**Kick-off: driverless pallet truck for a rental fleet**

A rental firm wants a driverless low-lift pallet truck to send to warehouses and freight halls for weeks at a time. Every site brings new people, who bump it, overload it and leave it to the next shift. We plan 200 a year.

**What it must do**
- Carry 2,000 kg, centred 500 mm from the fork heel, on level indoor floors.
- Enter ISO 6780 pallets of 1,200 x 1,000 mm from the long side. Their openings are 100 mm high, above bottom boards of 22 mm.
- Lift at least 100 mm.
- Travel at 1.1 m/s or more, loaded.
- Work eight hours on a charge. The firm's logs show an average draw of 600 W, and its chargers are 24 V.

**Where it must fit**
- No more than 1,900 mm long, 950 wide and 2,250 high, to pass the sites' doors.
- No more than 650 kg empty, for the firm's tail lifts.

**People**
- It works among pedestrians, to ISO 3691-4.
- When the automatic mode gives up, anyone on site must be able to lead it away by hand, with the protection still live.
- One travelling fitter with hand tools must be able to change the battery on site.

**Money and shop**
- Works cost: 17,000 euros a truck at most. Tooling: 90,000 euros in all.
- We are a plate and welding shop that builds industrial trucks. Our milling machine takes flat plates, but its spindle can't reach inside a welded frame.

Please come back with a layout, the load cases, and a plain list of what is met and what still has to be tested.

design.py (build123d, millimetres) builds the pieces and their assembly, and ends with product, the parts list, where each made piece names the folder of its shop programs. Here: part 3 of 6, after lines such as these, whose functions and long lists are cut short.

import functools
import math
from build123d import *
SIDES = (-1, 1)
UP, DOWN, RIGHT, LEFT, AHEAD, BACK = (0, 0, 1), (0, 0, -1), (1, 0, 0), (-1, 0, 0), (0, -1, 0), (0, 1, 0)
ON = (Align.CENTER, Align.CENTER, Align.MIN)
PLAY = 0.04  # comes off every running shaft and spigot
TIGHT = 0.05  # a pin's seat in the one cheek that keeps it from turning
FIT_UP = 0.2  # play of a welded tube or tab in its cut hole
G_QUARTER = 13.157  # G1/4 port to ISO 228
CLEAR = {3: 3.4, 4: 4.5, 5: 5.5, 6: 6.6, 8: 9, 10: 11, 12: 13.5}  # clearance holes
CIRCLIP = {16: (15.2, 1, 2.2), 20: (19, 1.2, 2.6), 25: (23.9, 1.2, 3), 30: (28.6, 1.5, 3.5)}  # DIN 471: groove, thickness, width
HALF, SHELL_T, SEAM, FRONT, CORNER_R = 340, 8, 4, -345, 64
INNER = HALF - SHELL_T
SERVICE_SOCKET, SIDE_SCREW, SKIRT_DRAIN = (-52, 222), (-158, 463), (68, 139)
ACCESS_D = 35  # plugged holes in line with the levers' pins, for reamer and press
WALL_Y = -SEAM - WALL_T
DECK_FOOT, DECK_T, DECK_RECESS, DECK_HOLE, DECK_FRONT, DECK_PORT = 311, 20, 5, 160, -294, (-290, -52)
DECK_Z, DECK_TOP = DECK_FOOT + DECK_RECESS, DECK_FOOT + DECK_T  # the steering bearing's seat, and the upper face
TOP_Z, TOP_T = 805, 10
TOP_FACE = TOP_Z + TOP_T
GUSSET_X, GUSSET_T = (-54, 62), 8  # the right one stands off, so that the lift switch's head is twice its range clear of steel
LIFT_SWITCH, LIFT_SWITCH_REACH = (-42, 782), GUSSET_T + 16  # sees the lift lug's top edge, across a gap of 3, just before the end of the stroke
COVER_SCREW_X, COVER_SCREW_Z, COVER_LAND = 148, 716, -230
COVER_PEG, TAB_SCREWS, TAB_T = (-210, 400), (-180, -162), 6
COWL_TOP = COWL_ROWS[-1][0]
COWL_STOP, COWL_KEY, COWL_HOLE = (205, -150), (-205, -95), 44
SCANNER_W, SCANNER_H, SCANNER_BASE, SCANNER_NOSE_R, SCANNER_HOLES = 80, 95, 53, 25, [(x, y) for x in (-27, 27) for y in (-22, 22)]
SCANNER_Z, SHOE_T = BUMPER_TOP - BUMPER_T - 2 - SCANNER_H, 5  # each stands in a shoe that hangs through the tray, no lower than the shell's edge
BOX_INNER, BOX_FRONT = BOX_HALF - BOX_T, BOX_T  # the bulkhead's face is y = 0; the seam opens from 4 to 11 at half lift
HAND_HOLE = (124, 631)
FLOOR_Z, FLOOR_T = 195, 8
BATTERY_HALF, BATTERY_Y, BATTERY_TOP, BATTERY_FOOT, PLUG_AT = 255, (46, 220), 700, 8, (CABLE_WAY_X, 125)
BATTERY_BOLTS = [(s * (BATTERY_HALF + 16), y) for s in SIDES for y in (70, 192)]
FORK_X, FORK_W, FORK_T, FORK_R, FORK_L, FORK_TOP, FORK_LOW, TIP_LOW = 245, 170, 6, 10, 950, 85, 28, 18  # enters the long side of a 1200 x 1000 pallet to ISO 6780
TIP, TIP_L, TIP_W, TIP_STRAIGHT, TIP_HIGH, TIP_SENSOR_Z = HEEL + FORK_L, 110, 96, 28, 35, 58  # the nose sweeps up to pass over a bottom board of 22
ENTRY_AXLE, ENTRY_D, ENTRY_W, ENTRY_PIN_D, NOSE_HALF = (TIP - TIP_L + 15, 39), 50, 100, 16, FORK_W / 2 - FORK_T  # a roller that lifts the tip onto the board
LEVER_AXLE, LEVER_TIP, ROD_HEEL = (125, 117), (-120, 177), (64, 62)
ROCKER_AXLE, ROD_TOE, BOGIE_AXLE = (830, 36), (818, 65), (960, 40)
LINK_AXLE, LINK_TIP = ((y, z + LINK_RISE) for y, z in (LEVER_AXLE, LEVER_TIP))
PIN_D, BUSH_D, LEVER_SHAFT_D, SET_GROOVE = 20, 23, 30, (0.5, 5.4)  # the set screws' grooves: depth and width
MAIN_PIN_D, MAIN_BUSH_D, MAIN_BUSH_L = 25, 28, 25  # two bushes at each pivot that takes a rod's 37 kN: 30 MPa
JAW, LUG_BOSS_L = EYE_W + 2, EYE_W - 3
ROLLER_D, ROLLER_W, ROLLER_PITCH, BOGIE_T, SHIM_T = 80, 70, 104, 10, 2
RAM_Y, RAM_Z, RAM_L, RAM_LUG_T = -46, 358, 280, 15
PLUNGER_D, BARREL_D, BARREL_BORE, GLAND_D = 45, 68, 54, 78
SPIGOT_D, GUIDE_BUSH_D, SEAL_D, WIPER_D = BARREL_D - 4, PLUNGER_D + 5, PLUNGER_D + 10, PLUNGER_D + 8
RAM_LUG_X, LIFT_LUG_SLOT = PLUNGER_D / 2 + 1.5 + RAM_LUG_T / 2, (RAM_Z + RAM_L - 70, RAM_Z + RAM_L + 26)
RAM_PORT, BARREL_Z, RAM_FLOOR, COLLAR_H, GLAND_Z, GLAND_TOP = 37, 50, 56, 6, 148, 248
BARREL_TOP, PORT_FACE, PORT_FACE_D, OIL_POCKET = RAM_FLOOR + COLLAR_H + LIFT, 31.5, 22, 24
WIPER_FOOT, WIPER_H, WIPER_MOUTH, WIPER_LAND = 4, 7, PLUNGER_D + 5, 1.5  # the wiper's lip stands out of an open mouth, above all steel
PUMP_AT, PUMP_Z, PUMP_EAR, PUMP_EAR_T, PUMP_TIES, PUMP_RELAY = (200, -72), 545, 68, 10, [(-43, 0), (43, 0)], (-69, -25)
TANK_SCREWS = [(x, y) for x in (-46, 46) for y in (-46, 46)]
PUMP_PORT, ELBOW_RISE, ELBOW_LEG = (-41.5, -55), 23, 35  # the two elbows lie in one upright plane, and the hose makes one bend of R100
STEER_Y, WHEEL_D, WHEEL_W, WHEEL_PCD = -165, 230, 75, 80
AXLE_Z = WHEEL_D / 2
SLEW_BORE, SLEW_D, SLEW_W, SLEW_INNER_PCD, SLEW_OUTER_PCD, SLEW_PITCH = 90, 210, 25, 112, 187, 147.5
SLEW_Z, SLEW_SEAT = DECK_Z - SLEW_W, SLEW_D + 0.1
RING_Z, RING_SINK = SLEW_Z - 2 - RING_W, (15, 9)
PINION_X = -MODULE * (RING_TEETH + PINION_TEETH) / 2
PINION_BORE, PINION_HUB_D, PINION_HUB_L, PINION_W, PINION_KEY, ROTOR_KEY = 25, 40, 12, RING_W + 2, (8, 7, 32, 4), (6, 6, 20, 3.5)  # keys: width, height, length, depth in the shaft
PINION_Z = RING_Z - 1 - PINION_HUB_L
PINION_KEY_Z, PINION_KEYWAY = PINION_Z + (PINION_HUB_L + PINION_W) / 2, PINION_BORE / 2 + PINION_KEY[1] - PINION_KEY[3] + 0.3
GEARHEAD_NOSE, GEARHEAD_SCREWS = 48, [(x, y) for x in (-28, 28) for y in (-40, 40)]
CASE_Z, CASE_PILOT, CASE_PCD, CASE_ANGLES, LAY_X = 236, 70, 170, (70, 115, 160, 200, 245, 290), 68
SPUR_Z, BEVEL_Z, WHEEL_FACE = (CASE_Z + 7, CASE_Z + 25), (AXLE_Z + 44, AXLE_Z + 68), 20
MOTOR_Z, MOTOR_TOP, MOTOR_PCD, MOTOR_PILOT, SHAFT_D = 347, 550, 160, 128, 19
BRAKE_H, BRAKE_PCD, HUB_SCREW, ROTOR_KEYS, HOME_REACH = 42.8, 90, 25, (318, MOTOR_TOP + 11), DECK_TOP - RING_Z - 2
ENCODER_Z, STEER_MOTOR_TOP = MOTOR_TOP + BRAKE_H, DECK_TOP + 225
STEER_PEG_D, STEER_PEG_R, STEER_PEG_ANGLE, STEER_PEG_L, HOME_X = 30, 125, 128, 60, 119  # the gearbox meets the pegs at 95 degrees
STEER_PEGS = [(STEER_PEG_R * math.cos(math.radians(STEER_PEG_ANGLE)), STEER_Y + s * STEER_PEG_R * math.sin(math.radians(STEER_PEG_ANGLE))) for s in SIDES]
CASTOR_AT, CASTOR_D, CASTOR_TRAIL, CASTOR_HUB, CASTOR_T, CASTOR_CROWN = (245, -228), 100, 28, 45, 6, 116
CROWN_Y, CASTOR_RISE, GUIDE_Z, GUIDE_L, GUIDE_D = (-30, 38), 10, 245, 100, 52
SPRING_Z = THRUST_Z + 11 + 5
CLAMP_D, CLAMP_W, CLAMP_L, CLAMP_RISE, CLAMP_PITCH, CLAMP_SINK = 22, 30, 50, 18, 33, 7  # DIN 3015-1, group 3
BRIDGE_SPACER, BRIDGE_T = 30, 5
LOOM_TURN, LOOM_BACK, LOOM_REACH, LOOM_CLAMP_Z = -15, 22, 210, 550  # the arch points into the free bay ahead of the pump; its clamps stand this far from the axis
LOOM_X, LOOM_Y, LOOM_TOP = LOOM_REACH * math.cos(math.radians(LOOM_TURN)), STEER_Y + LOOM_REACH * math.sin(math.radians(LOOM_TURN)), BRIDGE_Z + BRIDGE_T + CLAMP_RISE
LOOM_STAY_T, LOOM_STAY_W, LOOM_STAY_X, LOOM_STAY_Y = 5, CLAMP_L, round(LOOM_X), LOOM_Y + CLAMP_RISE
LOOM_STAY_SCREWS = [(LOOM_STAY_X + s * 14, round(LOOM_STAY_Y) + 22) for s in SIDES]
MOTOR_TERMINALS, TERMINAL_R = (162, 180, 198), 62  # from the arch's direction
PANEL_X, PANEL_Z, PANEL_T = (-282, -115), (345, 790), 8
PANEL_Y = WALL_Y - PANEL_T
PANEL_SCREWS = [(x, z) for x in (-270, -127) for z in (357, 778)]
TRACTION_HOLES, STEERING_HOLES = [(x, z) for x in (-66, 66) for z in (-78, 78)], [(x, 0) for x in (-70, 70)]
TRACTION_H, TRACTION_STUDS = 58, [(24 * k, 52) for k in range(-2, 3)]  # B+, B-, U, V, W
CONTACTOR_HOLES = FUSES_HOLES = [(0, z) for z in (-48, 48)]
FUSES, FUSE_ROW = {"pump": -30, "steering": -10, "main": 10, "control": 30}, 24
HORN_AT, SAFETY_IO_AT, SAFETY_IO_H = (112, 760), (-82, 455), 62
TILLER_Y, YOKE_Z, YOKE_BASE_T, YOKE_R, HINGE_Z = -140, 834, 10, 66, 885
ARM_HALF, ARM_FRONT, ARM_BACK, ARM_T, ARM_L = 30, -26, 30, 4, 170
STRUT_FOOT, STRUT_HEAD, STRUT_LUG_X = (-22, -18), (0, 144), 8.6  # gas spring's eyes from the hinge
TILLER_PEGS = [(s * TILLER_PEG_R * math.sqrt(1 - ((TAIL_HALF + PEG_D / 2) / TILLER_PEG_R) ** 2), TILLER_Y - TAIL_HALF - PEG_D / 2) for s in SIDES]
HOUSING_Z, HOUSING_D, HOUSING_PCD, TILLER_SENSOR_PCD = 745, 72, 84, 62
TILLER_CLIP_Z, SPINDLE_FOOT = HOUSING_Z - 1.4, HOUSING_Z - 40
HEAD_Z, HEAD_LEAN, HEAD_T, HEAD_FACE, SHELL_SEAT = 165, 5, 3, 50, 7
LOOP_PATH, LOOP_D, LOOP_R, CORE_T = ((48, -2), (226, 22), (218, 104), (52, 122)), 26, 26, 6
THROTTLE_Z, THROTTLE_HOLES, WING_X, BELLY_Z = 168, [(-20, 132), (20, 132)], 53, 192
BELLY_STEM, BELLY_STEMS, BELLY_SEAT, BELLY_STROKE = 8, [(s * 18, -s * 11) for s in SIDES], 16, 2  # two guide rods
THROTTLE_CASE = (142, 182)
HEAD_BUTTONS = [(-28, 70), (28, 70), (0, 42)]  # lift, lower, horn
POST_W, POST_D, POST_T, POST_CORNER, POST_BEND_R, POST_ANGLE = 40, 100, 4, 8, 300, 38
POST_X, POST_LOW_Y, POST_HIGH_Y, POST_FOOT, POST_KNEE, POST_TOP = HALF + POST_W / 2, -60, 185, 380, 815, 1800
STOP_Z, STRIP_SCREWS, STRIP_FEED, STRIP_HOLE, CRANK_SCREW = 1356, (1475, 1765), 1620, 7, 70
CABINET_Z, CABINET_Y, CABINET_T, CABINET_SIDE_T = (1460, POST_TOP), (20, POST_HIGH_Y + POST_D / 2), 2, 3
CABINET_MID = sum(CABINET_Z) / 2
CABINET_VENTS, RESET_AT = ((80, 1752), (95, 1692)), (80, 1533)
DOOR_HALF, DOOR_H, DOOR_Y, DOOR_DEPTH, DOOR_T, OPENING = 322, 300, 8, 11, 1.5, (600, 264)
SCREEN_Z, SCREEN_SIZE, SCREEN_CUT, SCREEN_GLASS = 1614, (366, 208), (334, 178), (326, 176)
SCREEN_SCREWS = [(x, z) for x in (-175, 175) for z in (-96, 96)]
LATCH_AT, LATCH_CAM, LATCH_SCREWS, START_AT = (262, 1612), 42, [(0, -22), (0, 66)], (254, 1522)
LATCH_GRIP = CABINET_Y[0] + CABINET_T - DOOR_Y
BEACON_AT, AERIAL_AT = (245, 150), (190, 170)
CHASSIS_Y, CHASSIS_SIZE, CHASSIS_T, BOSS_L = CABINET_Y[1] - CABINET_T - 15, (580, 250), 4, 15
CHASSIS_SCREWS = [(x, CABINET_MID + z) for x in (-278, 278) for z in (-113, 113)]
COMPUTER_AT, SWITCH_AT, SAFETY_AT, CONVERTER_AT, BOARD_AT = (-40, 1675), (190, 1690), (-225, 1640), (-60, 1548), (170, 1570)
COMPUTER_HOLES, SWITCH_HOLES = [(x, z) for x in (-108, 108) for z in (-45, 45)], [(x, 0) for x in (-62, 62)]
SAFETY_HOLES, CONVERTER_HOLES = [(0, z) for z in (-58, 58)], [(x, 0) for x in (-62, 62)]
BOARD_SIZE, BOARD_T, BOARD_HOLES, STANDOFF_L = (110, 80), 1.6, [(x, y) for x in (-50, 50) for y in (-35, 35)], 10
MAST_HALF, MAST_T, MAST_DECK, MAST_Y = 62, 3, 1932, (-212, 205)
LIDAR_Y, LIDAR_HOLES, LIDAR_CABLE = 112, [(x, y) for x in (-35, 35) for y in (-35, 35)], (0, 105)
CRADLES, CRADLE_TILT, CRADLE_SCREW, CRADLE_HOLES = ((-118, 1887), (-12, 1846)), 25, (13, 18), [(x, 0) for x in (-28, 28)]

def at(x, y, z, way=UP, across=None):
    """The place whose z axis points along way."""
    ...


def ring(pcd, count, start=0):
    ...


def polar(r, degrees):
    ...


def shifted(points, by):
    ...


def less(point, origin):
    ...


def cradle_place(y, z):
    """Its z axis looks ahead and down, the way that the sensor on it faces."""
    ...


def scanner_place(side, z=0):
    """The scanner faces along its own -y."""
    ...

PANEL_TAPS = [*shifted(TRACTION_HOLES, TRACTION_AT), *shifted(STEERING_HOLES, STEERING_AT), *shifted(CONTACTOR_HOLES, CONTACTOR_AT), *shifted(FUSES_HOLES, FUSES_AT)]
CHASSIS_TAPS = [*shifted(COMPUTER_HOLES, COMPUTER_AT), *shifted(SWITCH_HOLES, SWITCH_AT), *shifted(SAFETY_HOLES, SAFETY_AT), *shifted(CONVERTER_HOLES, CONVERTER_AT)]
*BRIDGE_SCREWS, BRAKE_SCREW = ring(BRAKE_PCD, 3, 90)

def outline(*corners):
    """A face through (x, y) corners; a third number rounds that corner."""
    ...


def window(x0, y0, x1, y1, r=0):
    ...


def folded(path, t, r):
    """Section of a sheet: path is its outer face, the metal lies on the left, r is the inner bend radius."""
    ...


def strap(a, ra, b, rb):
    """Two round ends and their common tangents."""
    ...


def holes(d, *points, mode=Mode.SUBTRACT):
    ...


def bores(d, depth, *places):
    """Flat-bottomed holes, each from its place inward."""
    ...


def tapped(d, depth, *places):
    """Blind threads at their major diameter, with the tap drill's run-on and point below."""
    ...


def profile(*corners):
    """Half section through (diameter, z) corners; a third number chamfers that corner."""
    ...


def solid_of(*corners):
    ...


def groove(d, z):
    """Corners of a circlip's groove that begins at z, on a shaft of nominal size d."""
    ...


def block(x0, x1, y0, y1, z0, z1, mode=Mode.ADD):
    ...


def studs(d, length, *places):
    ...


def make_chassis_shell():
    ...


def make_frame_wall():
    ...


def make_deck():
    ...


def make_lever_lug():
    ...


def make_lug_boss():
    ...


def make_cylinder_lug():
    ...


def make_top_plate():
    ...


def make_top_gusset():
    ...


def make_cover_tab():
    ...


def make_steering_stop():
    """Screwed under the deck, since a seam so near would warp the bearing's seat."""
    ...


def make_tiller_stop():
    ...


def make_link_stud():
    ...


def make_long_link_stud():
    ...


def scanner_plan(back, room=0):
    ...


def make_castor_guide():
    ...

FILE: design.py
def make_castor_crown():
    half = CASTOR_HUB / 2 + CASTOR_T
    with BuildPart() as crown:
        with BuildSketch():
            add(window(-half, CROWN_Y[0], half, CROWN_Y[1]))
            holes(20 + FIT_UP, (0, 0))
        extrude(amount=-CASTOR_T)
    return crown.part


def make_castor_cheek():
    (front, back), top = CROWN_Y, CASTOR_CROWN - CASTOR_T
    with BuildPart() as cheek:
        with BuildSketch(Plane.YZ):
            add(outline((front, top), (front, 92, 10), (CASTOR_TRAIL - 12, 32, 12), (CASTOR_TRAIL + 18, 32, 14), (back, 92), (back, top)))
            holes(15.2, (CASTOR_TRAIL, CASTOR_D / 2))
        extrude(amount=CASTOR_T / 2, both=True)
    return cheek.part


def make_castor_axle():
    """Its shoulder stops short of the far cheek's outside, so that the nut pinches the wheel's bearings."""
    grip = CASTOR_HUB + 2 * CASTOR_T
    with BuildPart() as axle:
        revolve(profile((0, -4), (22, -4, 0.5), (22, 0), (15 - PLAY, 0), (15 - PLAY, grip - 4, 0.5), (9.6, grip - 4), (9.6, grip - 0.5), (12, grip - 0.5), (12, grip + 19, 1.2), (0, grip + 19)), Axis.Z)
    return axle.part


def make_spring_seat():
    with BuildPart() as seat:
        revolve(profile((31, 0), (52, 0, 0.5), (52, 5, 0.5), (35, 5), (35, 13, 1), (31, 13)), Axis.Z)
    return seat.part


def make_castor_spring():
    with BuildPart() as spring:  # wire 7, 7 working turns, 20 shorter than free; drawn as a tube
        revolve(profile((36, 0), (50, 0), (50, GUIDE_Z - SPRING_Z), (36, GUIDE_Z - SPRING_Z)), Axis.Z)
    return spring.part


# Tiller bearing, all of it
def make_tiller_housing():
    seat = 51.98  # for 6205 bearings
    with BuildPart() as housing:
        revolve(profile((seat, HOUSING_Z, 0.5), (HOUSING_D, HOUSING_Z, 0.5), (HOUSING_D, TOP_Z - 10), (96, TOP_Z - 10, 0.5), (96, TOP_Z, 0.5), (62, TOP_Z), (62, TOP_FACE - 1, 0.5), (seat, TOP_FACE - 1, 0.5),
                        (seat, TOP_FACE - 16), (46, TOP_FACE - 16), (46, HOUSING_Z + 15), (seat, HOUSING_Z + 15)), Axis.Z)
        bores(6, 10, *[at(x, y, TOP_Z) for x, y in ring(HOUSING_PCD, 4, 45)])
        tapped(4, 10, *[at(x, y, HOUSING_Z, DOWN) for x, y in ring(TILLER_SENSOR_PCD, 2)])
    return housing.part


def make_bearing_spacer():
    with BuildPart() as spacer:
        revolve(profile((25.2, HOUSING_Z + 15, 0.5), (32, HOUSING_Z + 15), (32, TOP_FACE - 16), (25.2, TOP_FACE - 16, 0.5)), Axis.Z)
    return spacer.part


def make_tiller_spindle():
    top = YOKE_Z + YOKE_BASE_T - 3
    with BuildPart() as spindle:
        revolve(profile((12, SPINDLE_FOOT, 1), (20 - PLAY, SPINDLE_FOOT, 1), (20 - PLAY, HOUSING_Z - 5), (25 - PLAY, HOUSING_Z - 5, 0.8), *groove(25, TILLER_CLIP_Z), (25 - PLAY, TOP_FACE - 1), (32, TOP_FACE - 1), (32, TOP_FACE + 1),
                        (40, TOP_FACE + 1, 0.5), (40, YOKE_Z), (30, YOKE_Z), (30, top, 0.5), (12, top, 1)), Axis.Z)
    return spindle.part


# Carriers of the electrics, all of it
def make_controller_panel():
    with BuildPart() as panel:
        with BuildSketch(Plane.XZ):
            add(window(PANEL_X[0], PANEL_Z[0], PANEL_X[1], PANEL_Z[1], 5))
            holes(CLEAR[8], *PANEL_SCREWS)
            holes(6, *PANEL_TAPS)
        extrude(amount=PANEL_T)
    return panel.part


def make_loom_stay():
    """Stands on the deck, and carries the loom's fixed clamp on its front."""
    with BuildPart() as stay:
        extrude(Plane.YZ * folded([(LOOM_STAY_Y, LOOM_CLAMP_Z + CLAMP_W / 2), (LOOM_STAY_Y, DECK_TOP), (LOOM_STAY_SCREWS[-1][1] + 16, DECK_TOP)], LOOM_STAY_T, LOOM_STAY_T), LOOM_STAY_W / 2, both=True)
        bores(CLEAR[6], LOOM_STAY_T, *[at(x - LOOM_STAY_X, y, DECK_TOP + LOOM_STAY_T) for x, y in LOOM_STAY_SCREWS])
        bores(6, LOOM_STAY_T, *[at(LOOM_X + s * CLAMP_PITCH / 2 - LOOM_STAY_X, LOOM_STAY_Y, LOOM_CLAMP_Z, AHEAD) for s in SIDES])
    return stay.part


def make_loom_bridge():
    """Spans the encoder on two of the brake's screws, and carries the clamp that steers with the motor."""
    with BuildPart() as bridge:
        with BuildSketch():
            add(strap(BRIDGE_SCREWS[0], CLAMP_W / 2, BRIDGE_SCREWS[1], CLAMP_W / 2))
            holes(CLEAR[5], *BRIDGE_SCREWS)
            holes(6, *shifted(ring(CLAMP_PITCH, 2, LOOM_TURN + 90), polar(-LOOM_BACK, LOOM_TURN)))
        extrude(amount=BRIDGE_T)
    return bridge.part


def make_cabinet_panel():
    with BuildPart() as panel:
        with BuildSketch(Plane.XZ):
            with Locations((0, CABINET_MID)):
                RectangleRounded(*CHASSIS_SIZE, 5)
            holes(CLEAR[6], *CHASSIS_SCREWS)
            holes(4, *CHASSIS_TAPS)
            holes(3, *shifted(BOARD_HOLES, BOARD_AT))
        extrude(amount=CHASSIS_T)
    return panel.part


def make_panel_boss():
    with BuildPart() as boss:
        revolve(profile((6, 0), (16, 0, 0.5), (16, BOSS_L, 0.5), (6, BOSS_L)), Axis.Z)
    return boss.part


def make_io_board():
    with BuildPart() as board:
        with BuildSketch():
            Rectangle(*BOARD_SIZE)
            holes(3.2, *BOARD_HOLES)
        extrude(amount=BOARD_T)
    return board.part


# Standard parts
def socket(across, top, depth):
    extrude(Plane.XY.offset(top) * Face(Wire.make_polygon(ring(across / math.cos(math.pi / 6), 6))), -depth, mode=Mode.SUBTRACT)


def shank(d, length):
    return (0, -length), (d, -length, min(0.12 * d, 0.6))


@functools.cache
def make_cap_screw(d, length):  # ISO 4762
    head, key = {3: (5.5, 2.5), 4: (7, 3), 5: (8.5, 4), 6: (10, 5), 8: (13, 6), 10: (16, 8), 12: (18, 10)}[d]
    with BuildPart() as screw:
        revolve(profile(*shank(d, length), (d, 0), (head, 0), (head, d, 0.08 * d), (0, d)), Axis.Z)
        socket(key, d, 0.55 * d)
    return screw.part


@functools.cache
def make_button_screw(d, length):  # ISO 7380
    head, key = {4: (7.6, 2.5), 5: (9.5, 3), 6: (10.5, 4)}[d]
    with BuildPart() as screw:
        revolve(profile(*shank(d, length), (d, 0), (head, 0), (head, 0.08 * d), (0.85 * head, 0.28 * d), (0.5 * head, 0.55 * d), (0, 0.55 * d)), Axis.Z)
        socket(key, 0.55 * d, 0.35 * d)
    return screw.part


@functools.cache
def make_sunk_screw(d, length):  # ISO 10642
    with BuildPart() as screw:
        revolve(profile(*shank(d, length), (d, -0.62 * d), (2.24 * d, 0), (0, 0)), Axis.Z)
        socket(0.65 * d, 0, 0.4 * d)
    return screw.part


@functools.cache
def make_set_screw(d, length):  # ISO 4026
    with BuildPart() as screw:
        revolve(profile(*shank(d, length), (d, 0), (0, 0)), Axis.Z)
        socket(d / 2, 0, d / 2)
    return screw.part


@functools.cache
def make_nut(d, across, high):
    with BuildPart() as nut:
        with BuildSketch():
            RegularPolygon(across / 2, 6, major_radius=False)
            holes(d, (0, 0))
        extrude(amount=high)
    return nut.part


@functools.cache
def make_sleeve(bore, d, length):
    return solid_of((bore, 0), (d, 0), (d, length), (bore, length))


@functools.cache
def make_bush(bore, d, length):
    """Wrapped bush about its middle."""
    return solid_of((bore, -length / 2), (d, -length / 2, 0.4), (d, length / 2, 0.4), (bore, length / 2))


@functools.cache
def make_flanged_bush(bore, d, length, flange):
    wall = (d - bore) / 2
    return solid_of((bore, wall - length), (d, wall - length, 0.4), (d, 0), (flange, 0), (flange, wall), (bore, wall))


@functools.cache
def make_circlip(d):  # DIN 471
    root, t, wide = CIRCLIP[d]
    with BuildPart() as clip:
        with BuildSketch():
            holes(root + 1.6 * wide, (0, 0.2 * wide), mode=Mode.ADD)
            add(window(-5.8, -root / 2 - 3.6, 5.8, 0))
            holes(root, (0, 0))
            add(window(-1.8, -root, 1.8, 0), mode=Mode.SUBTRACT)
        extrude(amount=t)
    return clip.part


def make_e_clip():  # DIN 6799, groove 7
    with BuildPart() as clip:
        with BuildSketch():
            Circle(7)
            holes(7, (0, 0))
            add(window(0, -2.9, 8, 2.9), mode=Mode.SUBTRACT)
        extrude(amount=0.9)
    return clip.part


def make_small_pin(half):
    return solid_of((0, -half - 2), (12, -half - 2), (12, -half), (8, -half), (8, half + 0.3), (7, half + 0.3), (7, half + 1.25), (8, half + 1.25), (8, half + 3, 0.5), (0, half + 3))


@functools.cache
def make_key(wide, high, long):  # DIN 6885 A, along z, its back at x = 0
    with BuildPart() as key:
        with BuildSketch(Plane.YZ):
            SlotOverall(long, wide, rotation=90)
        extrude(amount=high)
    return key.part


def key_seats(d, key, *heights):
    with Locations(*[(d / 2 - key[3], 0, z) for z in heights]):
        add(make_key(*key[:3]), mode=Mode.SUBTRACT)


def make_o_ring():
    with BuildPart() as seal:
        Torus(SPIGOT_D / 2 + 1.05, 1.25)
    return seal.part


def make_rod_seal():
    return solid_of(*shifted([(0.3, 7), (9.7, 7), (11.2, 1.2), (9.4, 0), (6, 0), (5, 3.2), (4, 0), (0.6, 0), (-1.2, 1.2)], (PLUNGER_D, 0)))  # its lips as moulded


def make_clinch_nut():  # M4
    return solid_of((4, -0.9), (5.4, -0.9), (5.4, 0), (7.9, 0), (7.9, 2), (4, 2))


@functools.cache
def make_cable_bush(hole, wall):
    return solid_of((hole - 2, -wall), (hole, -wall, 0.3), (hole, 0), (hole + 3, 0), (hole + 3, 1.5, 0.5), (hole - 2, 1.5, 0.5))


def make_clamp_half():
    """The loom runs along y, in the parting face z = 0."""
    with BuildPart() as half:
        extrude(window(-CLAMP_L / 2, -CLAMP_W / 2, CLAMP_L / 2, CLAMP_W / 2, 3), CLAMP_RISE)
        mouths = [(d, s * (CLAMP_W / 2 - inside)) for s in SIDES for d, inside in ((CLAMP_D, 2), (CLAMP_D + 4, 0), (0, 0))[::s]]
        add(at(0, 0, 0, BACK) * solid_of(*mouths), mode=Mode.SUBTRACT)
        with Locations(*[(s * CLAMP_PITCH / 2, 0, CLAMP_RISE) for s in SIDES]):
            CounterBoreHole(CLEAR[6] / 2, 5.5, CLAMP_SINK)
    return half.part


def make_access_plug():
    return solid_of((0, 0), (ACCESS_D - 3, 0), (ACCESS_D - 3, -SHELL_T), (ACCESS_D, -SHELL_T, 0.5), (ACCESS_D, 0), (ACCESS_D + 3, 0), (ACCESS_D + 3, 1.2, 0.8), (0, 1.2))


def make_insert():  # M5 x 8
    return solid_of((5, -8), (6, -8), (6, 0), (5, 0))


def make_belly_plunger():
    """Two guide rods on a crossbar; its origin is under the pad."""
    foot, bar = THROTTLE_CASE[0] + 2 + BELLY_STROKE - BELLY_Z, THROTTLE_CASE[1] + BELLY_STROKE - BELLY_Z
    with BuildPart() as plunger:
        extrude(strap(BELLY_STEMS[0], 6, BELLY_STEMS[1], 6), bar)
        with Locations(*BELLY_STEMS):
            add(solid_of((0, foot), (BELLY_STEM + 2, foot), (BELLY_STEM + 2, foot + 2), (BELLY_STEM, foot + 2), (BELLY_STEM, BELLY_SEAT - 4, 0.5), (0, BELLY_SEAT - 4)))
        bores(4, 11, *[at(x, y, BELLY_SEAT - 4) for x, y in BELLY_STEMS])
    return plunger.part


def make_wiper():
    return solid_of(*shifted([(1.5, 0), (8, 0), (8, WIPER_FOOT), (4.6, WIPER_FOOT), (1, WIPER_H), (-0.6, WIPER_H), (1.5, WIPER_FOOT)], (PLUNGER_D, 0)))  # its lip as moulded


def make_thrust_ring(part):  # 51106; part 0 is the shaft washer with the balls, 1 the housing washer
    return solid_of((32, 8), (47, 8), (47, 11), (32, 11)) if part else solid_of((30, 0), (47, 0), (47, 3), (42, 3), (42, 8), (35, 8), (35, 3), (30, 3))


def make_standoff():
    with BuildPart() as standoff:
        add(make_nut(3, 5.5, STANDOFF_L))
        revolve(profile(*shank(3, 6), (3, 3), (0, 3)), Axis.Z)
    return standoff.part


def make_post_plug():
    with BuildPart() as plug:
        extrude(window(-POST_W / 2, -POST_D / 2, POST_W / 2, POST_D / 2, POST_CORNER), 3)
        extrude(window(POST_T - POST_W / 2, POST_T - POST_D / 2, POST_W / 2 - POST_T, POST_D / 2 - POST_T, POST_CORNER - POST_T), -12)
        block(-12, 12, -42, 42, -12, 0, Mode.SUBTRACT)
    return plug.part


# Bought units of the drive, all of it
def make_slewing_ring(inner):
    """Crossed roller bearing; the rollers are drawn as one ridge on the inner ring."""
    p, mid, vee = SLEW_PITCH, SLEW_W / 2, 7
    with BuildPart() as bearing:
        if inner:
            revolve(profile((SLEW_BORE, 0, 1), (p - 0.5, 0), (p - 0.5, mid - vee), (p + 2 * vee - 0.5, mid), (p - 0.5, mid + vee), (p - 0.5, SLEW_W), (SLEW_BORE, SLEW_W, 1)), Axis.Z)
            bores(8, SLEW_W, *[at(x, y, SLEW_W) for x, y in ring(SLEW_INNER_PCD, 12, 15)])
        else:
            revolve(profile((p + 0.5, 0), (SLEW_D, 0, 1), (SLEW_D, SLEW_W, 1), (p + 0.5, SLEW_W), (p + 0.5, mid + vee - 0.4), (p + 2 * vee - 0.3, mid), (p + 0.5, mid - vee + 0.4)), Axis.Z)
            with Locations(*[at(x, y, 0, DOWN) for x, y in ring(SLEW_OUTER_PCD, 12, 15)]):
                CounterBoreHole(4.5, 7, 8.6)
    return bearing.part


def make_gearbox_case():
    with BuildPart() as case:
        with BuildSketch(Plane.XY.offset(CASE_Z)):
            Circle(95)
            holes(124, (LAY_X, 0), mode=Mode.ADD)
        extrude(amount=RING_Z - CASE_Z)
        studs(CASE_PILOT - 0.1, 8, at(0, 0, RING_Z))
        extrude(Plane.XY.offset(AXLE_Z) * window(42, -38, 104, 38, 16), CASE_Z - AXLE_Z)
        with Locations(at(42, 0, AXLE_Z, RIGHT)):
            add(solid_of((0, 0), (166, 0, 4), (166, 48), (120, 66), (70, 70), (0, 70)))
            add(solid_of((0, -1), (45.1, -1), (45.1, 6), (146, 6), (146, 14.6), (100, 40), (45.1, 40), (45.1, 62), (0, 62)), mode=Mode.SUBTRACT)
        bores(116, 19, at(LAY_X, 0, SPUR_Z[1] + 0.5))
        bores(26, 19, at(0, 0, SPUR_Z[1] + 0.5))
        bores(20.1, 16, at(0, 0, RING_Z + 8))
        bores(26.1, SPUR_Z[0] - BEVEL_Z[0] + 1, at(LAY_X, 0, SPUR_Z[0]))
        bores(CLEAR[10], RING_Z - CASE_Z, *[at(*polar(CASE_PCD / 2, a), RING_Z) for a in CASE_ANGLES])
    return case.part


def make_gearbox_input():
    with BuildPart() as shaft:
        revolve(profile((0, SPUR_Z[0]), (23.6, SPUR_Z[0]), (23.6, SPUR_Z[1]), (20, SPUR_Z[1]), (20, RING_Z + 8.5), (34, RING_Z + 8.5), (34, 335), (SHAFT_D, 335, 0.5), (SHAFT_D, 298), (0, 298)), Axis.Z)
        block(0, SHAFT_D / 2 + 2.8, -3, 3, 300, 335, Mode.SUBTRACT)
    return shaft.part


def make_gearbox_lay_shaft():
    return solid_of((0, BEVEL_Z[0]), (14.5, BEVEL_Z[0]), (22, BEVEL_Z[1]), (26, BEVEL_Z[1] + 12), (26, SPUR_Z[0]), (111.6, SPUR_Z[0]), (111.6, SPUR_Z[1]), (0, SPUR_Z[1]))


def make_gearbox_output():
    """Wheel flange, shaft and crown wheel; z runs from the wheel's mid plane into the case."""
    with BuildPart() as shaft:
        revolve(profile((0, 10), (50 - PLAY, 10, 1), (50 - PLAY, WHEEL_FACE), (104, WHEEL_FACE), (104, 41.5), (45, 41.5), (45, 48.5), (138, 48.5), (138, 56), (88, 60), (45, 60), (45, 103), (0, 103)), Axis.Z)
        bores(12, 21.5, *[at(x, y, 41.5) for x, y in ring(WHEEL_PCD, 5)])
    return shaft.part


def make_drive_rim():
    half = WHEEL_W / 2
    with BuildPart() as rim:
        revolve(profile((50, 8), (160, 8), (172, -half), (190, -half), (190, half), (172, half), (160, WHEEL_FACE), (50, WHEEL_FACE, 1)), Axis.Z)
        bores(CLEAR[12], 12, *[at(x, y, WHEEL_FACE) for x, y in ring(WHEEL_PCD, 5)])
    return rim.part


@functools.cache
def make_tyre(bore, d, width):
    with BuildPart() as tyre:
        revolve(profile((bore, -width / 2), (d, -width / 2), (d, width / 2), (bore, width / 2)), Axis.Z)
        fillet(tyre.edges().filter_by(GeomType.CIRCLE).group_by(SortBy.RADIUS)[-1], 0.05 * width + 1)
    return tyre.part


@functools.cache
def make_wheel_centre(seat, seat_w, d, width):
    half = width / 2
    return solid_of((seat, -half, 0.5), (d, -half), (d, half), (seat, half, 0.5), (seat, half - seat_w), (seat - 6, half - seat_w), (seat - 6, seat_w - half), (seat, seat_w - half))


def make_castor_bearings():
    half = CASTOR_HUB / 2
    return solid_of((15, -half), (21, -half), (21, -20), (34.9, -20), (34.9, -9), (21, -9), (21, 9), (34.9, 9), (34.9, 20), (21, 20), (21, half), (15, half))


def make_motor_stator():
    with BuildPart() as motor:
        revolve(profile((25.1, MOTOR_Z - 4), (MOTOR_PILOT - PLAY, MOTOR_Z - 4, 0.5), (MOTOR_PILOT - PLAY, MOTOR_Z), (176, MOTOR_Z), (176, MOTOR_Z + 10, 1), (144, MOTOR_Z + 10), (144, MOTOR_Z + 40), (138, MOTOR_Z + 40),
                        (138, MOTOR_TOP - 40), (144, MOTOR_TOP - 40), (144, MOTOR_TOP, 2), (25.1, MOTOR_TOP), (25.1, MOTOR_TOP - 20), (86, MOTOR_TOP - 20), (86, MOTOR_Z + 20), (25.1, MOTOR_Z + 20)), Axis.Z)
        bores(CLEAR[8], 10, *[at(x, y, MOTOR_Z + 10) for x, y in ring(MOTOR_PCD, 4, 45)])
        tapped(5, 14, *[at(x, y, MOTOR_TOP) for x, y in ring(BRAKE_PCD, 3, 90)])
        studs(13, 18, *[at(*polar(TERMINAL_R, LOOM_TURN + a), MOTOR_TOP) for a in MOTOR_TERMINALS])
    return motor.part

def make_motor_rotor():
    with BuildPart() as rotor:
        revolve(profile((0, 302), (SHAFT_D - 0.02, 302, 1), (SHAFT_D - 0.02, 336), (25, 336), (25, MOTOR_Z + 20.3), (40, MOTOR_Z + 20.3), (40, MOTOR_Z + 45), (85, MOTOR_Z + 45), (85, MOTOR_TOP - 45), (40, MOTOR_TOP - 45),
                        (40, MOTOR_TOP - 20.3), (25, MOTOR_TOP - 20.3), (25, MOTOR_TOP - 1), (SHAFT_D - 0.02, MOTOR_TOP - 1), (SHAFT_D - 0.02, ENCODER_Z - 2), (10, ENCODER_Z - 2), (10, ENCODER_Z + HUB_SCREW + 4, 0.5), (0, ENCODER_Z + HUB_SCREW + 4)), Axis.Z)
        key_seats(SHAFT_D, ROTOR_KEY, *ROTOR_KEYS)
    return rotor.part


def make_brake_body():
    places = ring(BRAKE_PCD, 3, 90)
    with BuildPart() as body:
        revolve(profile((31, 7.2), (102, 7.2), (102, 13), (103, 13), (103, BRAKE_H, 1), (31, BRAKE_H)), Axis.Z)
        studs(9, 8, *[at(x, y, 0) for x, y in places])
        bores(5.3, BRAKE_H, *[at(x, y, BRAKE_H) for x, y in places])
    return body.part


def make_brake_disc():
    with BuildPart() as disc:
        revolve(profile((SHAFT_D, 0.1), (79, 0.1), (79, 7.1), (30, 7.1), (30, 20), (SHAFT_D, 20)), Axis.Z)
        block(0, SHAFT_D / 2 + 2.8, -3, 3, 0, 20, Mode.SUBTRACT)
    return disc.part


def make_encoder_case(bore, d, flange, pcd, count, start, screw):
    with BuildPart() as case:
        revolve(profile((bore + 8.2, 0), (flange, 0), (flange, 3), (d, 3), (d, 22, 2), (bore + 8.2, 22), (bore + 8.2, 13.2), (d - 8, 13.2), (d - 8, 8.8), (bore + 8.2, 8.8)), Axis.Z)
        bores(CLEAR[screw], 3, *[at(x, y, 3) for x, y in ring(pcd, count, start)])
    return case.part


def make_encoder_hub(bore, d):
    with BuildPart() as hub:
        revolve(profile((bore, 1), (bore + 8, 1), (bore + 8, 9), (d - 10, 9), (d - 10, 13), (bore + 8, 13), (bore + 8, HUB_SCREW + 3), (bore, HUB_SCREW + 3)), Axis.Z)
        bores(3, 6, at(0, -bore / 2 - 4, HUB_SCREW, AHEAD))
    return hub.part


def make_steering_motor():
    with BuildPart() as motor:
        revolve(profile((32.1, SLEW_Z + 2), (GEARHEAD_NOSE - PLAY, SLEW_Z + 2, 1), (GEARHEAD_NOSE - PLAY, DECK_TOP), (72, DECK_TOP), (72, DECK_TOP + 95, 3), (0, DECK_TOP + 95), (0, DECK_TOP + 40.2),
                        (50, DECK_TOP + 40.2), (50, DECK_TOP + 19.8), (32.1, DECK_TOP + 19.8)), Axis.Z)
        with BuildSketch(Plane.XY.offset(DECK_TOP)):
            RectangleRounded(76, 96, 8)
            holes(60, (0, 0))
            holes(CLEAR[6], *GEARHEAD_SCREWS)
        extrude(amount=10)
        extrude(Plane.XY.offset(DECK_TOP + 95) * window(-30, -30, 30, 30, 8), 105)
        studs(54, 25, at(0, 0, STEER_MOTOR_TOP - 25))
    return motor.part


def make_steering_output():
    foot, shoulder = PINION_Z + 0.5, PINION_Z + PINION_HUB_L + PINION_W
    with BuildPart() as shaft:
        revolve(profile((0, foot), (PINION_BORE - 0.02, foot, 0.5), (PINION_BORE - 0.02, shoulder), (32, shoulder), (32, DECK_TOP + 20), (49, DECK_TOP + 20), (49, DECK_TOP + 40), (0, DECK_TOP + 40)), Axis.Z)
        key_seats(PINION_BORE, PINION_KEY, PINION_KEY_Z)
        tapped(10, 22, at(0, 0, foot, DOWN))
    return shaft.part


def make_pump_block():
    with BuildPart() as pump:
        extrude(Plane.XY.offset(-25) * window(-55, -55, 55, WALL_Y - PUMP_AT[1], 4), 50)
        extrude(Plane.XZ.offset(PUMP_AT[1] - WALL_Y) * window(-PUMP_EAR - 12, -20, PUMP_EAR + 12, 20, 6), PUMP_EAR_T)
        bores(CLEAR[10], PUMP_EAR_T, *[at(s * PUMP_EAR, WALL_Y - PUMP_AT[1] - PUMP_EAR_T, 0, AHEAD) for s in SIDES])
        studs(34, 42, at(20, -55, 0, AHEAD))  # lowering valve's coil
        studs(18, 16, at(-13, -55, 0, AHEAD))  # relief valve
        bores(G_QUARTER, 14, at(*PUMP_PORT, 0, AHEAD))
        bores(70, 6, at(0, 0, 25))
        studs(104.9, 12, at(0, 0, -25, DOWN))
        bores(6, 11, *[at(x, y, -25, DOWN) for x, y in TANK_SCREWS])
        bores(6, 14, *[at(x, y, 25) for x, y in PUMP_TIES])
    return pump.part


def make_pump_motor():
    with BuildPart() as motor:
        revolve(profile((0, 19), (70, 19), (70, 25), (108, 25), (108, 165, 6), (40, 165), (40, 172), (0, 172)), Axis.Z)
        block(PUMP_RELAY[0] - 19, -46, PUMP_RELAY[1] - 20, PUMP_RELAY[1] + 18, 100, 150)  # start relay
        studs(12, 14, at(*PUMP_RELAY, 150), at(25, -25, 165))
        bores(CLEAR[6], 140, *[at(x, y, 165) for x, y in PUMP_TIES])
    return motor.part


def make_oil_tank():
    with BuildPart() as tank:
        with BuildSketch(Plane.XY.offset(-25)):
            RectangleRounded(110, 110, 8)
            holes(106, (0, 0))
            holes(CLEAR[6], *TANK_SCREWS)
        extrude(amount=-3)
        revolve(profile((0, -200), (108, -200, 10), (108, -25), (105, -25), (105, -198.5, 9), (0, -198.5)), Axis.Z)
        studs(24, 18, at(0, -52.5, -50, AHEAD))  # filler and breather
    return tank.part


def make_hose_fitting(bend):
    """An adapter and the hose's swivel elbow, which turns toward +x."""
    out = polar(ELBOW_LEG, 90 - bend)
    with BuildPart() as fitting:
        with BuildLine(Plane.XZ) as path:
            FilletPolyline((0, 0), (0, ELBOW_RISE), (out[0], ELBOW_RISE + out[1]), radius=9)
        with BuildSketch():
            Circle(6.5)
            holes(6, (0, 0))
        sweep(path=path.wire())
        revolve(profile((6, -11), (G_QUARTER, -11, 0.8), (G_QUARTER, 0), (6, 0)), Axis.Z)
        add(make_nut(12, 19, 13))
    return fitting.part


# Bought electrics
def make_battery():
    (front, back), floor = BATTERY_Y, FLOOR_Z + FLOOR_T
    with BuildPart() as battery:
        extrude(Plane.XY.offset(floor) * window(-BATTERY_HALF, front, BATTERY_HALF, back, 6), BATTERY_TOP - floor)
        for x, y in BATTERY_BOLTS:
            block(0, x + math.copysign(12, x), y - 18, y + 18, floor, floor + BATTERY_FOOT)
        bores(CLEAR[8], BATTERY_FOOT, *[at(x, y, floor + BATTERY_FOOT) for x, y in BATTERY_BOLTS])
        extrude(Plane.YZ.offset(BATTERY_HALF) * Pos(*HAND_HOLE) * window(-30, -14, 30, 14, 4), 30)  # charging socket, behind the slot in the box's side
        extrude(Plane.YZ.offset(BATTERY_HALF + 5) * Pos(*HAND_HOLE) * window(-27, -11, 27, 11, 2), 25, mode=Mode.SUBTRACT)
        for s in SIDES:  # lifting eyes
            block(s * 217, s * 223, 105, 161, BATTERY_TOP, BATTERY_TOP + 45)
            block(s * 217, s * 223, 115, 151, BATTERY_TOP, BATTERY_TOP + 35, Mode.SUBTRACT)
        block(PLUG_AT[0] - 27, PLUG_AT[0] + 27, PLUG_AT[1] - 13, PLUG_AT[1] + 13, BATTERY_TOP - 25, BATTERY_TOP, Mode.SUBTRACT)
    return battery.part


def make_battery_plug():
    with BuildPart() as plug:
        block(-27, 27, -13 - TIGHT / 2, 13 + TIGHT / 2, -25, 0)  # wipes on the socket's walls
        extrude(window(-31, -17, 31, 17, 5), 40)
        with BuildSketch(Plane.XZ):  # pull handle
            add(window(-55, 34, 55, 96, 16))
            add(window(-44, 44, 44, 84, 8), mode=Mode.SUBTRACT)
        extrude(amount=7, both=True)
    return plug.part


def make_module(foot, body, high, screws, screw, foot_t, studs_at=(), plugs=()):
    """A cased unit on a flange, with its terminal studs and plug sockets on the lid."""
    with BuildPart() as unit:
        with BuildSketch():
            RectangleRounded(*foot, 3)
            holes(CLEAR[screw], *screws)
        extrude(amount=foot_t)
        extrude(window(-body[0] / 2, -body[1] / 2, body[0] / 2, body[1] / 2, 4), high)
        chamfer(unit.edges().group_by(Axis.Z)[-1], 1.5)
        for x, y in studs_at:
            studs(14, 10, at(x, y, high))
        for x, y, w, h in plugs:
            block(x - w / 2, x + w / 2, y - h / 2, y + h / 2, high, high + 8)
    return unit.part


def make_traction_controller():
    return make_module((150, 172), (146, 138), TRACTION_H, TRACTION_HOLES, 6, 5, TRACTION_STUDS, [(0, -40, 60, 24)])


def make_steering_controller():
    return make_module((156, 84), (122, 80), 42, STEERING_HOLES, 6, 5, plugs=[(-30, 0, 36, 18), (30, 0, 36, 18)])


def make_contactor():
    return make_module((56, 112), (54, 74), 56, CONTACTOR_HOLES, 6, 5, [(-14, 18), (14, 18)], [(0, -22, 20, 10)])


def make_fuse_block():
    return make_module((80, 112), (78, 74), 26, FUSES_HOLES, 6, 5, [(x, s * FUSE_ROW) for x in FUSES.values() for s in SIDES])


def make_computer():
    with BuildPart() as computer:
        add(make_module((230, 130), (196, 128), 56, COMPUTER_HOLES, 4, 3))
        with Locations((0, 0, 56)):
            with GridLocations(12, 0, 15, 1):
                Box(6, 130, 20, mode=Mode.SUBTRACT)
    return computer.part


def make_wireless_switch():
    return make_module((138, 84), (108, 82), 34, SWITCH_HOLES, 4, 3, plugs=[(0, -20, 86, 16)])


def make_safety_controller():
    return make_module((90, 128), (88, 99), 96, SAFETY_HOLES, 4, 3, plugs=[(0, s * 36, 80, 12) for s in SIDES])


def make_safety_module():
    return make_module((45, 128), (43, 99), SAFETY_IO_H, SAFETY_HOLES, 4, 3, plugs=[(0, 30 * row, 38, 12) for row in (-1, 0, 1)])


def make_converter():
    return make_module((138, 66), (108, 64), 30, CONVERTER_HOLES, 4, 3, plugs=[(0, 0, 48, 12)])


def make_horn():
    with BuildPart() as horn:
        extrude(strap((0, 0), 10, (0, -48), 14), 3)
        with Locations((0, -48, 3)):
            add(solid_of((0, 0), (40, 0), (40, 12), (62, 14), (62, 24, 3), (0, 30)))
        bores(CLEAR[8], 3, at(0, 0, 3))
    return horn.part


@functools.cache
def make_barrel_sensor(d, reach, tail):
    """Threaded barrel; its lock nut seats on z = 0 and its face is at -reach."""
    with BuildPart() as sensor:
        revolve(profile((0, -reach), (d, -reach, 0.5), (d, tail, 1), (0, tail)), Axis.Z)
        add(make_nut(d, d + 5, 4))
    return sensor.part


def make_panel_body(d, collar, rise, deep):
    """Body of a panel switch or lamp; its collar seats on z = 0."""
    return solid_of((0, -deep), (d - 2, -deep), (d - 2, -14), (d, -14), (d, 0), (collar, 0), (collar, rise, 0.8), (0, rise))


def make_mushroom(d, stem, low, top):
    with BuildPart() as head:
        revolve(profile((0, low), (stem, low), (stem, top - 0.45 * d), (d, top - 0.45 * d, 1), (d, top), (0, top)), Axis.Z)
        fillet(head.edges().group_by(Axis.Z)[-1], 0.24 * d)
    return head.part


def make_key_switch():
    with BuildPart() as key:
        add(make_panel_body(22, 29.5, 9, 47))
        studs(19, 3, at(0, 0, 9))
        extrude(Plane.XZ * strap((0, 16), 4, (0, 30), 11), 1.2, both=True)
        block(-4, 4, -1.2, 1.2, 11, 17)
    return key.part


def make_beacon_lens():
    return solid_of((0, 44), (60, 44), (60, 100, 8), (0, 100))


def make_beacon_sounder():
    return solid_of((0, 100), (30, 100), (30, 128), (36, 130), (36, 138, 2), (22, 140), (22, 152, 3), (0, 152))


def make_aerial():
    return solid_of((0, -14), (16, -14), (16, 0), (26, 0), (24, 14), (12, 22), (11, 60), (7, 205, 1.5), (0, 205))


def make_light_strip():
    with BuildPart() as strip:
        extrude(window(-10, -CABINET_MID + CABINET_Z[0] + 2, 10, CABINET_Z[1] - CABINET_MID - 2, 5), 8)
        fillet(strip.edges().group_by(Axis.Z)[-1], 3)
        with Locations(*[(0, z - CABINET_MID, 8) for z in STRIP_SCREWS]):
            CounterBoreHole(CLEAR[4] / 2, 4.2, 4)
    return strip.part


def make_screen_case():
    with BuildPart() as case:
        extrude(window(-SCREEN_SIZE[0] / 2, -SCREEN_SIZE[1] / 2, SCREEN_SIZE[0] / 2, SCREEN_SIZE[1] / 2, 6), 9)
        chamfer(case.edges().group_by(Axis.Z)[-1], 2)
        extrude(window(1 - SCREEN_CUT[0] / 2, 1 - SCREEN_CUT[1] / 2, SCREEN_CUT[0] / 2 - 1, SCREEN_CUT[1] / 2 - 1, 4), -40)
        block(*[s * (size / 2 + 1.2) for size in SCREEN_GLASS for s in SIDES], 6, 9, Mode.SUBTRACT)
        bores(4, 7, *[at(x, y, 0, DOWN) for x, y in SCREEN_SCREWS])
    return case.part


def make_screen_glass():
    with BuildPart() as glass:
        Box(*SCREEN_GLASS, 2, align=ON)
    return glass.part


def make_latch_body():
    with BuildPart() as body:
        extrude(window(-15, -32, 15, 76, 10), 7)
        chamfer(body.edges().group_by(Axis.Z)[-1], 2)
        studs(22, 14, at(0, 0, 0, DOWN))
        bores(12.1, 21, at(0, 0, 7))
        with Locations(*[(x, y, 7) for x, y in LATCH_SCREWS]):
            CounterBoreHole(CLEAR[4] / 2, 4.2, 3)
    return body.part


def make_latch_handle():
    with BuildPart() as handle:
        revolve(profile((0, 13), (20, 13, 2), (20, 7.1), (12, 7.1), (12, -LATCH_GRIP - 0.1), (0, -LATCH_GRIP - 0.1)), Axis.Z)
        extrude(Plane.XY.offset(7.1) * strap((0, 0), 9, (0, 52), 7), 4.5)
        extrude(Plane.XY.offset(-LATCH_GRIP - 0.1) * strap((0, 0), 9, (LATCH_CAM, 0), 7), -3)
    return handle.part


def make_hinge_half(upper):
    if upper:
        return solid_of((5.7, 0), (10, 0), (10, 20, 3), (0, 20), (0, 15), (5.7, 15))
    return solid_of((0, -20), (10, -20, 3), (10, 0), (5.5, 0), (5.5, 14, 0.8), (0, 14))


def make_scanner_base():
    with BuildPart() as base:
        extrude(scanner_plan(SCANNER_W / 2), SCANNER_BASE)
        fillet(base.edges().filter_by(Axis.Z).group_by(Axis.Y)[-1], 5)
        chamfer(base.edges().group_by(Axis.Z)[-1], 2)
        bores(5, 9, *[at(x, y, 0, DOWN) for x, y in SCANNER_HOLES])
    return base.part


def make_lidar_base():
    with BuildPart() as base:
        extrude(window(-53, -58, 53, 58, 8), 56)
        chamfer(base.edges().group_by(Axis.Z)[-1], 3)
        bores(5, 12, *[at(x, y, 0, DOWN) for x, y in LIDAR_HOLES])
    return base.part


def make_round_sensor(d, high):
    with BuildPart() as sensor:
        revolve(profile((0, 0), (d, 0, 2), (d, high, 1), (0, high)), Axis.Z)
        bores(5, 10, *[at(x, y, 0, DOWN) for x, y in CRADLE_HOLES])
    return sensor.part


def make_dome(d, low, high, edge):
    with BuildPart() as dome:
        studs(d, high - low, at(0, 0, low))
        fillet(dome.edges().group_by(Axis.Z)[-1], edge)
    return dome.part


def make_strut_half(tube):
    """Half of the gas spring, along z from its own eye."""
    with BuildPart() as half:
        extrude(Plane.YZ * strap((0, 0), 8, (0, 14), 5), 5, both=True)
        revolve(profile((0, 16), (18, 16, 3), (18, 104, 1.5), (8.2, 104), (8.2, 22), (0, 22)) if tube else profile((0, 16), (8, 16), (8, 92), (0, 92)), Axis.Z)
        bores(8.1, 10, at(5, 0, 0, RIGHT))
    return half.part


def make_throttle_case():
    low, high = THROTTLE_CASE
    with BuildPart() as case:
        block(-32, 32, -17, 17, low, high)
        block(-30, 30, CORE_T / 2, CORE_T / 2 + 8, 124, low)
        bores(4, 8, *[at(x, CORE_T / 2, z, AHEAD) for x, z in THROTTLE_HOLES])
        bores(11.5, 64, at(32, 0, THROTTLE_Z, RIGHT))
        bores(16, 10, at(5, 0, THROTTLE_Z, RIGHT))
        bores(BELLY_STEM + 0.1, high - low - 2, *[at(x, y, high) for x, y in BELLY_STEMS])
        bores(BELLY_STEM + 2.2, 2 + BELLY_STROKE, *[at(x, y, low + 4 + BELLY_STROKE) for x, y in BELLY_STEMS])
    return case.part


def make_throttle_shaft():
    end = WING_X + 25
    with BuildPart() as shaft:
        Box(8, 8, 2 * end)
        Cylinder(5.7, 2 * WING_X)
        Cylinder(7.5, 9.8)
        bores(4, 14, at(0, 0, end), at(0, 0, -end, DOWN))
    return shaft.part


# Places
TILLER, STEER, RAM = Pos(0, TILLER_Y, HINGE_Z), Pos(0, STEER_Y, 0), Pos(0, RAM_Y, RAM_Z)
GRIP, PINION, WHEEL = TILLER * Pos(0, 0, HEAD_Z) * Rot(HEAD_LEAN, 0, 0), Pos(PINION_X, STEER_Y, 0) * Rot(0, 0, 180), at(0, STEER_Y, AXLE_Z, RIGHT)
PUMP, CASTORS = Pos(*PUMP_AT, PUMP_Z), [Pos(s * CASTOR_AT[0], CASTOR_AT[1], 0) for s in SIDES]
CASTOR_AXLES = [castor * at(0, CASTOR_TRAIL, CASTOR_D / 2, RIGHT) for castor in CASTORS]
ROD_WAY, STRUT_WAY = (Vector(0, *less(b, a)).normalized() for a, b in ((ROD_HEEL, ROD_TOE), (STRUT_FOOT, STRUT_HEAD)))
ROD_EYES = [at(s * FORK_X, *end, RIGHT, ROD_WAY * k) for s in SIDES for end, k in ((ROD_HEEL, 1), (ROD_TOE, -1))]
ROLLER_YS = [BOGIE_AXLE[0] + s * ROLLER_PITCH / 2 for s in SIDES]
ROLLERS = [at(s * FORK_X, y, BOGIE_AXLE[1], RIGHT) for s in SIDES for y in ROLLER_YS]
ROLLER_ENDS = [roller * at(0, 0, s * ROLLER_W / 2, (0, 0, s)) for roller in ROLLERS for s in SIDES]
CLEVISES = [at(s * FORK_X, *pivot, (-s, 0, 0)) for pivot in (LEVER_TIP, ROD_HEEL) for s in SIDES]
ENTRY_AXLES = [at(s * FORK_X, *ENTRY_AXLE, (-s, 0, 0)) for s in SIDES]
BOGIE_PINS, RAM_PINS = [at(s * FORK_X, *BOGIE_AXLE, (s, 0, 0)) for s in SIDES], [RAM * at(0, 0, 0, LEFT), RAM * at(0, 0, RAM_L, RIGHT)]
FRAME_STUDS, BOX_STUDS = ([at(s * x, *pivot, (-s, 0, 0)) for s in SIDES] for x, pivot in ((INNER, LINK_TIP), (BOX_INNER, LINK_AXLE)))
STRUT_PINS = [(TILLER * at(0, *pivot, RIGHT), half) for pivot, half in ((STRUT_FOOT, STRUT_LUG_X + 3), (STRUT_HEAD, ARM_HALF))]
FORK_EYES = [at(s * FORK_X, TIP - 2 - FORK_T, TIP_SENSOR_Z, AHEAD) for s in SIDES]
SCANNERS, (TILTED, SPOT) = [scanner_place(s, SCANNER_Z) for s in SIDES], (cradle_place(*c) for c in CRADLES)
BEACONS, AERIALS = ([Pos(s * x, y, POST_TOP) for s in SIDES] for x, y in (BEACON_AT, AERIAL_AT))
STRIPS, LIDAR = [at(s * POST_X, POST_HIGH_Y - POST_D / 2, CABINET_MID, AHEAD) for s in SIDES], Pos(0, LIDAR_Y, MAST_DECK + 2)
POST_STOP, TOP_STOP, KEY = at(-POST_X - POST_W / 2 - 3.5, POST_HIGH_Y, STOP_Z, LEFT), Pos(*COWL_STOP, COWL_TOP), Pos(*COWL_KEY, COWL_TOP)
SCREEN, LATCH, START = (at(x, DOOR_Y, z, AHEAD) for x, z in ((0, SCREEN_Z), LATCH_AT, START_AT))
RESETS, BUTTONS = [at(s * HALF, *RESET_AT, (s, 0, 0)) for s in SIDES], [GRIP * at(x, HEAD_FACE, z, BACK) for x, z in HEAD_BUTTONS]
TILLER_SENSOR, SOCKET = at(0, TILLER_Y, HOUSING_Z - 10, DOWN, LEFT), at(-HALF, *SERVICE_SOCKET, LEFT)
LIFT_LIMIT = at(GUSSET_X[1] + GUSSET_T / 2, *LIFT_SWITCH, RIGHT)
LOOM = STEER * Rot(0, 0, LOOM_TURN)
LOOM_CLAMPS = [LOOM * at(-LOOM_BACK, 0, LOOM_TOP, UP, BACK), at(LOOM_X, LOOM_Y, LOOM_CLAMP_Z, AHEAD, LEFT)]
PORTS = [PUMP * at(*PUMP_PORT, 0, AHEAD, DOWN), RAM * at(PORT_FACE, 0, RAM_PORT, RIGHT, AHEAD)]


def on_panel(point, rise=0):
    return at(point[0], PANEL_Y - rise, point[1], AHEAD)


def on_wall(point, rise=0):
    return at(point[0], WALL_Y - rise, point[1], AHEAD)


def on_chassis(point, rise=0):
    return at(point[0], CHASSIS_Y - CHASSIS_T - rise, point[1], AHEAD)


def behind(place, wall):
    """The place of a nut or screw on the far side of a wall."""
    return place * at(0, 0, -wall, DOWN)


if __name__ == "__main__":
    clip, main_bush, collar_bush = make_circlip(PIN_D), make_bush(MAIN_PIN_D, MAIN_BUSH_D, MAIN_BUSH_L), make_flanged_bush(MAIN_PIN_D, MAIN_BUSH_D, 21.5, 35)
    nut_16, nut_22, button = make_nut(16, 19, 2.5), make_nut(22, 27, 3), make_panel_body(16, 18, 3, 24)
    assembly = Compound(children=[
        Location() * make_chassis_shell(),  # Chassis shell-1
        Pos(0, -SEAM, 0) * make_frame_wall(),  # Frame wall-1
        Pos(0, 0, DECK_FOOT) * make_deck(),  # Deck-1
        *[Pos(s * FORK_X, 0, 0) * make_lever_lug() for s in SIDES],  # Lever lug
        *[at(s * FORK_X, *LEVER_TIP, RIGHT) * make_lug_boss() for s in SIDES],  # Lug boss
        *[Pos(s * RAM_LUG_X, 0, 0) * make_cylinder_lug() for s in SIDES],  # Cylinder lug
        Pos(0, 0, TOP_Z) * make_top_plate(),  # Top plate-1
        *[Pos(x, 0, 0) * make_top_gusset() for x in GUSSET_X],  # Top gusset
        *[Pos(s * COVER_SCREW_X, 0, 0) * make_cover_tab() for s in SIDES],  # Cover tab
        *[at(s * COVER_SCREW_X, y, TOP_Z - TAB_T, DOWN) * make_cap_screw(6, 14) for s in SIDES for y in TAB_SCREWS],  # Tab screw
        *[Pos(x, y, DECK_FOOT - STEER_PEG_L) * make_steering_stop() for x, y in STEER_PEGS],  # Steering stop
        *[Pos(x, y, DECK_TOP) * make_cap_screw(12, 40) for x, y in STEER_PEGS],  # Steering stop screw
        *[Pos(x, y, TOP_Z) * make_tiller_stop() for x, y in TILLER_PEGS],  # Tiller stop
        *[place * make_long_link_stud() for place in FRAME_STUDS],  # Long link stud
        *[place * make_link_stud() for place in BOX_STUDS],  # Link stud
        *[castor * Pos(0, 0, GUIDE_Z) * make_castor_guide() for castor in CASTORS],  # Castor guide
        *[at(s * FORK_X + t * LUG_BOSS_L / 2, *LEVER_TIP, (t, 0, 0)) * collar_bush for s in SIDES for t in SIDES],  # Lug bush
        *[at(s * HALF, *LEVER_TIP, (s, 0, 0)) * make_access_plug() for s in SIDES],  # Access plug
        *[at(s * HALF, *SIDE_SCREW, (s, 0, 0)) * make_button_screw(6, 8) for s in SIDES],  # Shell side screw
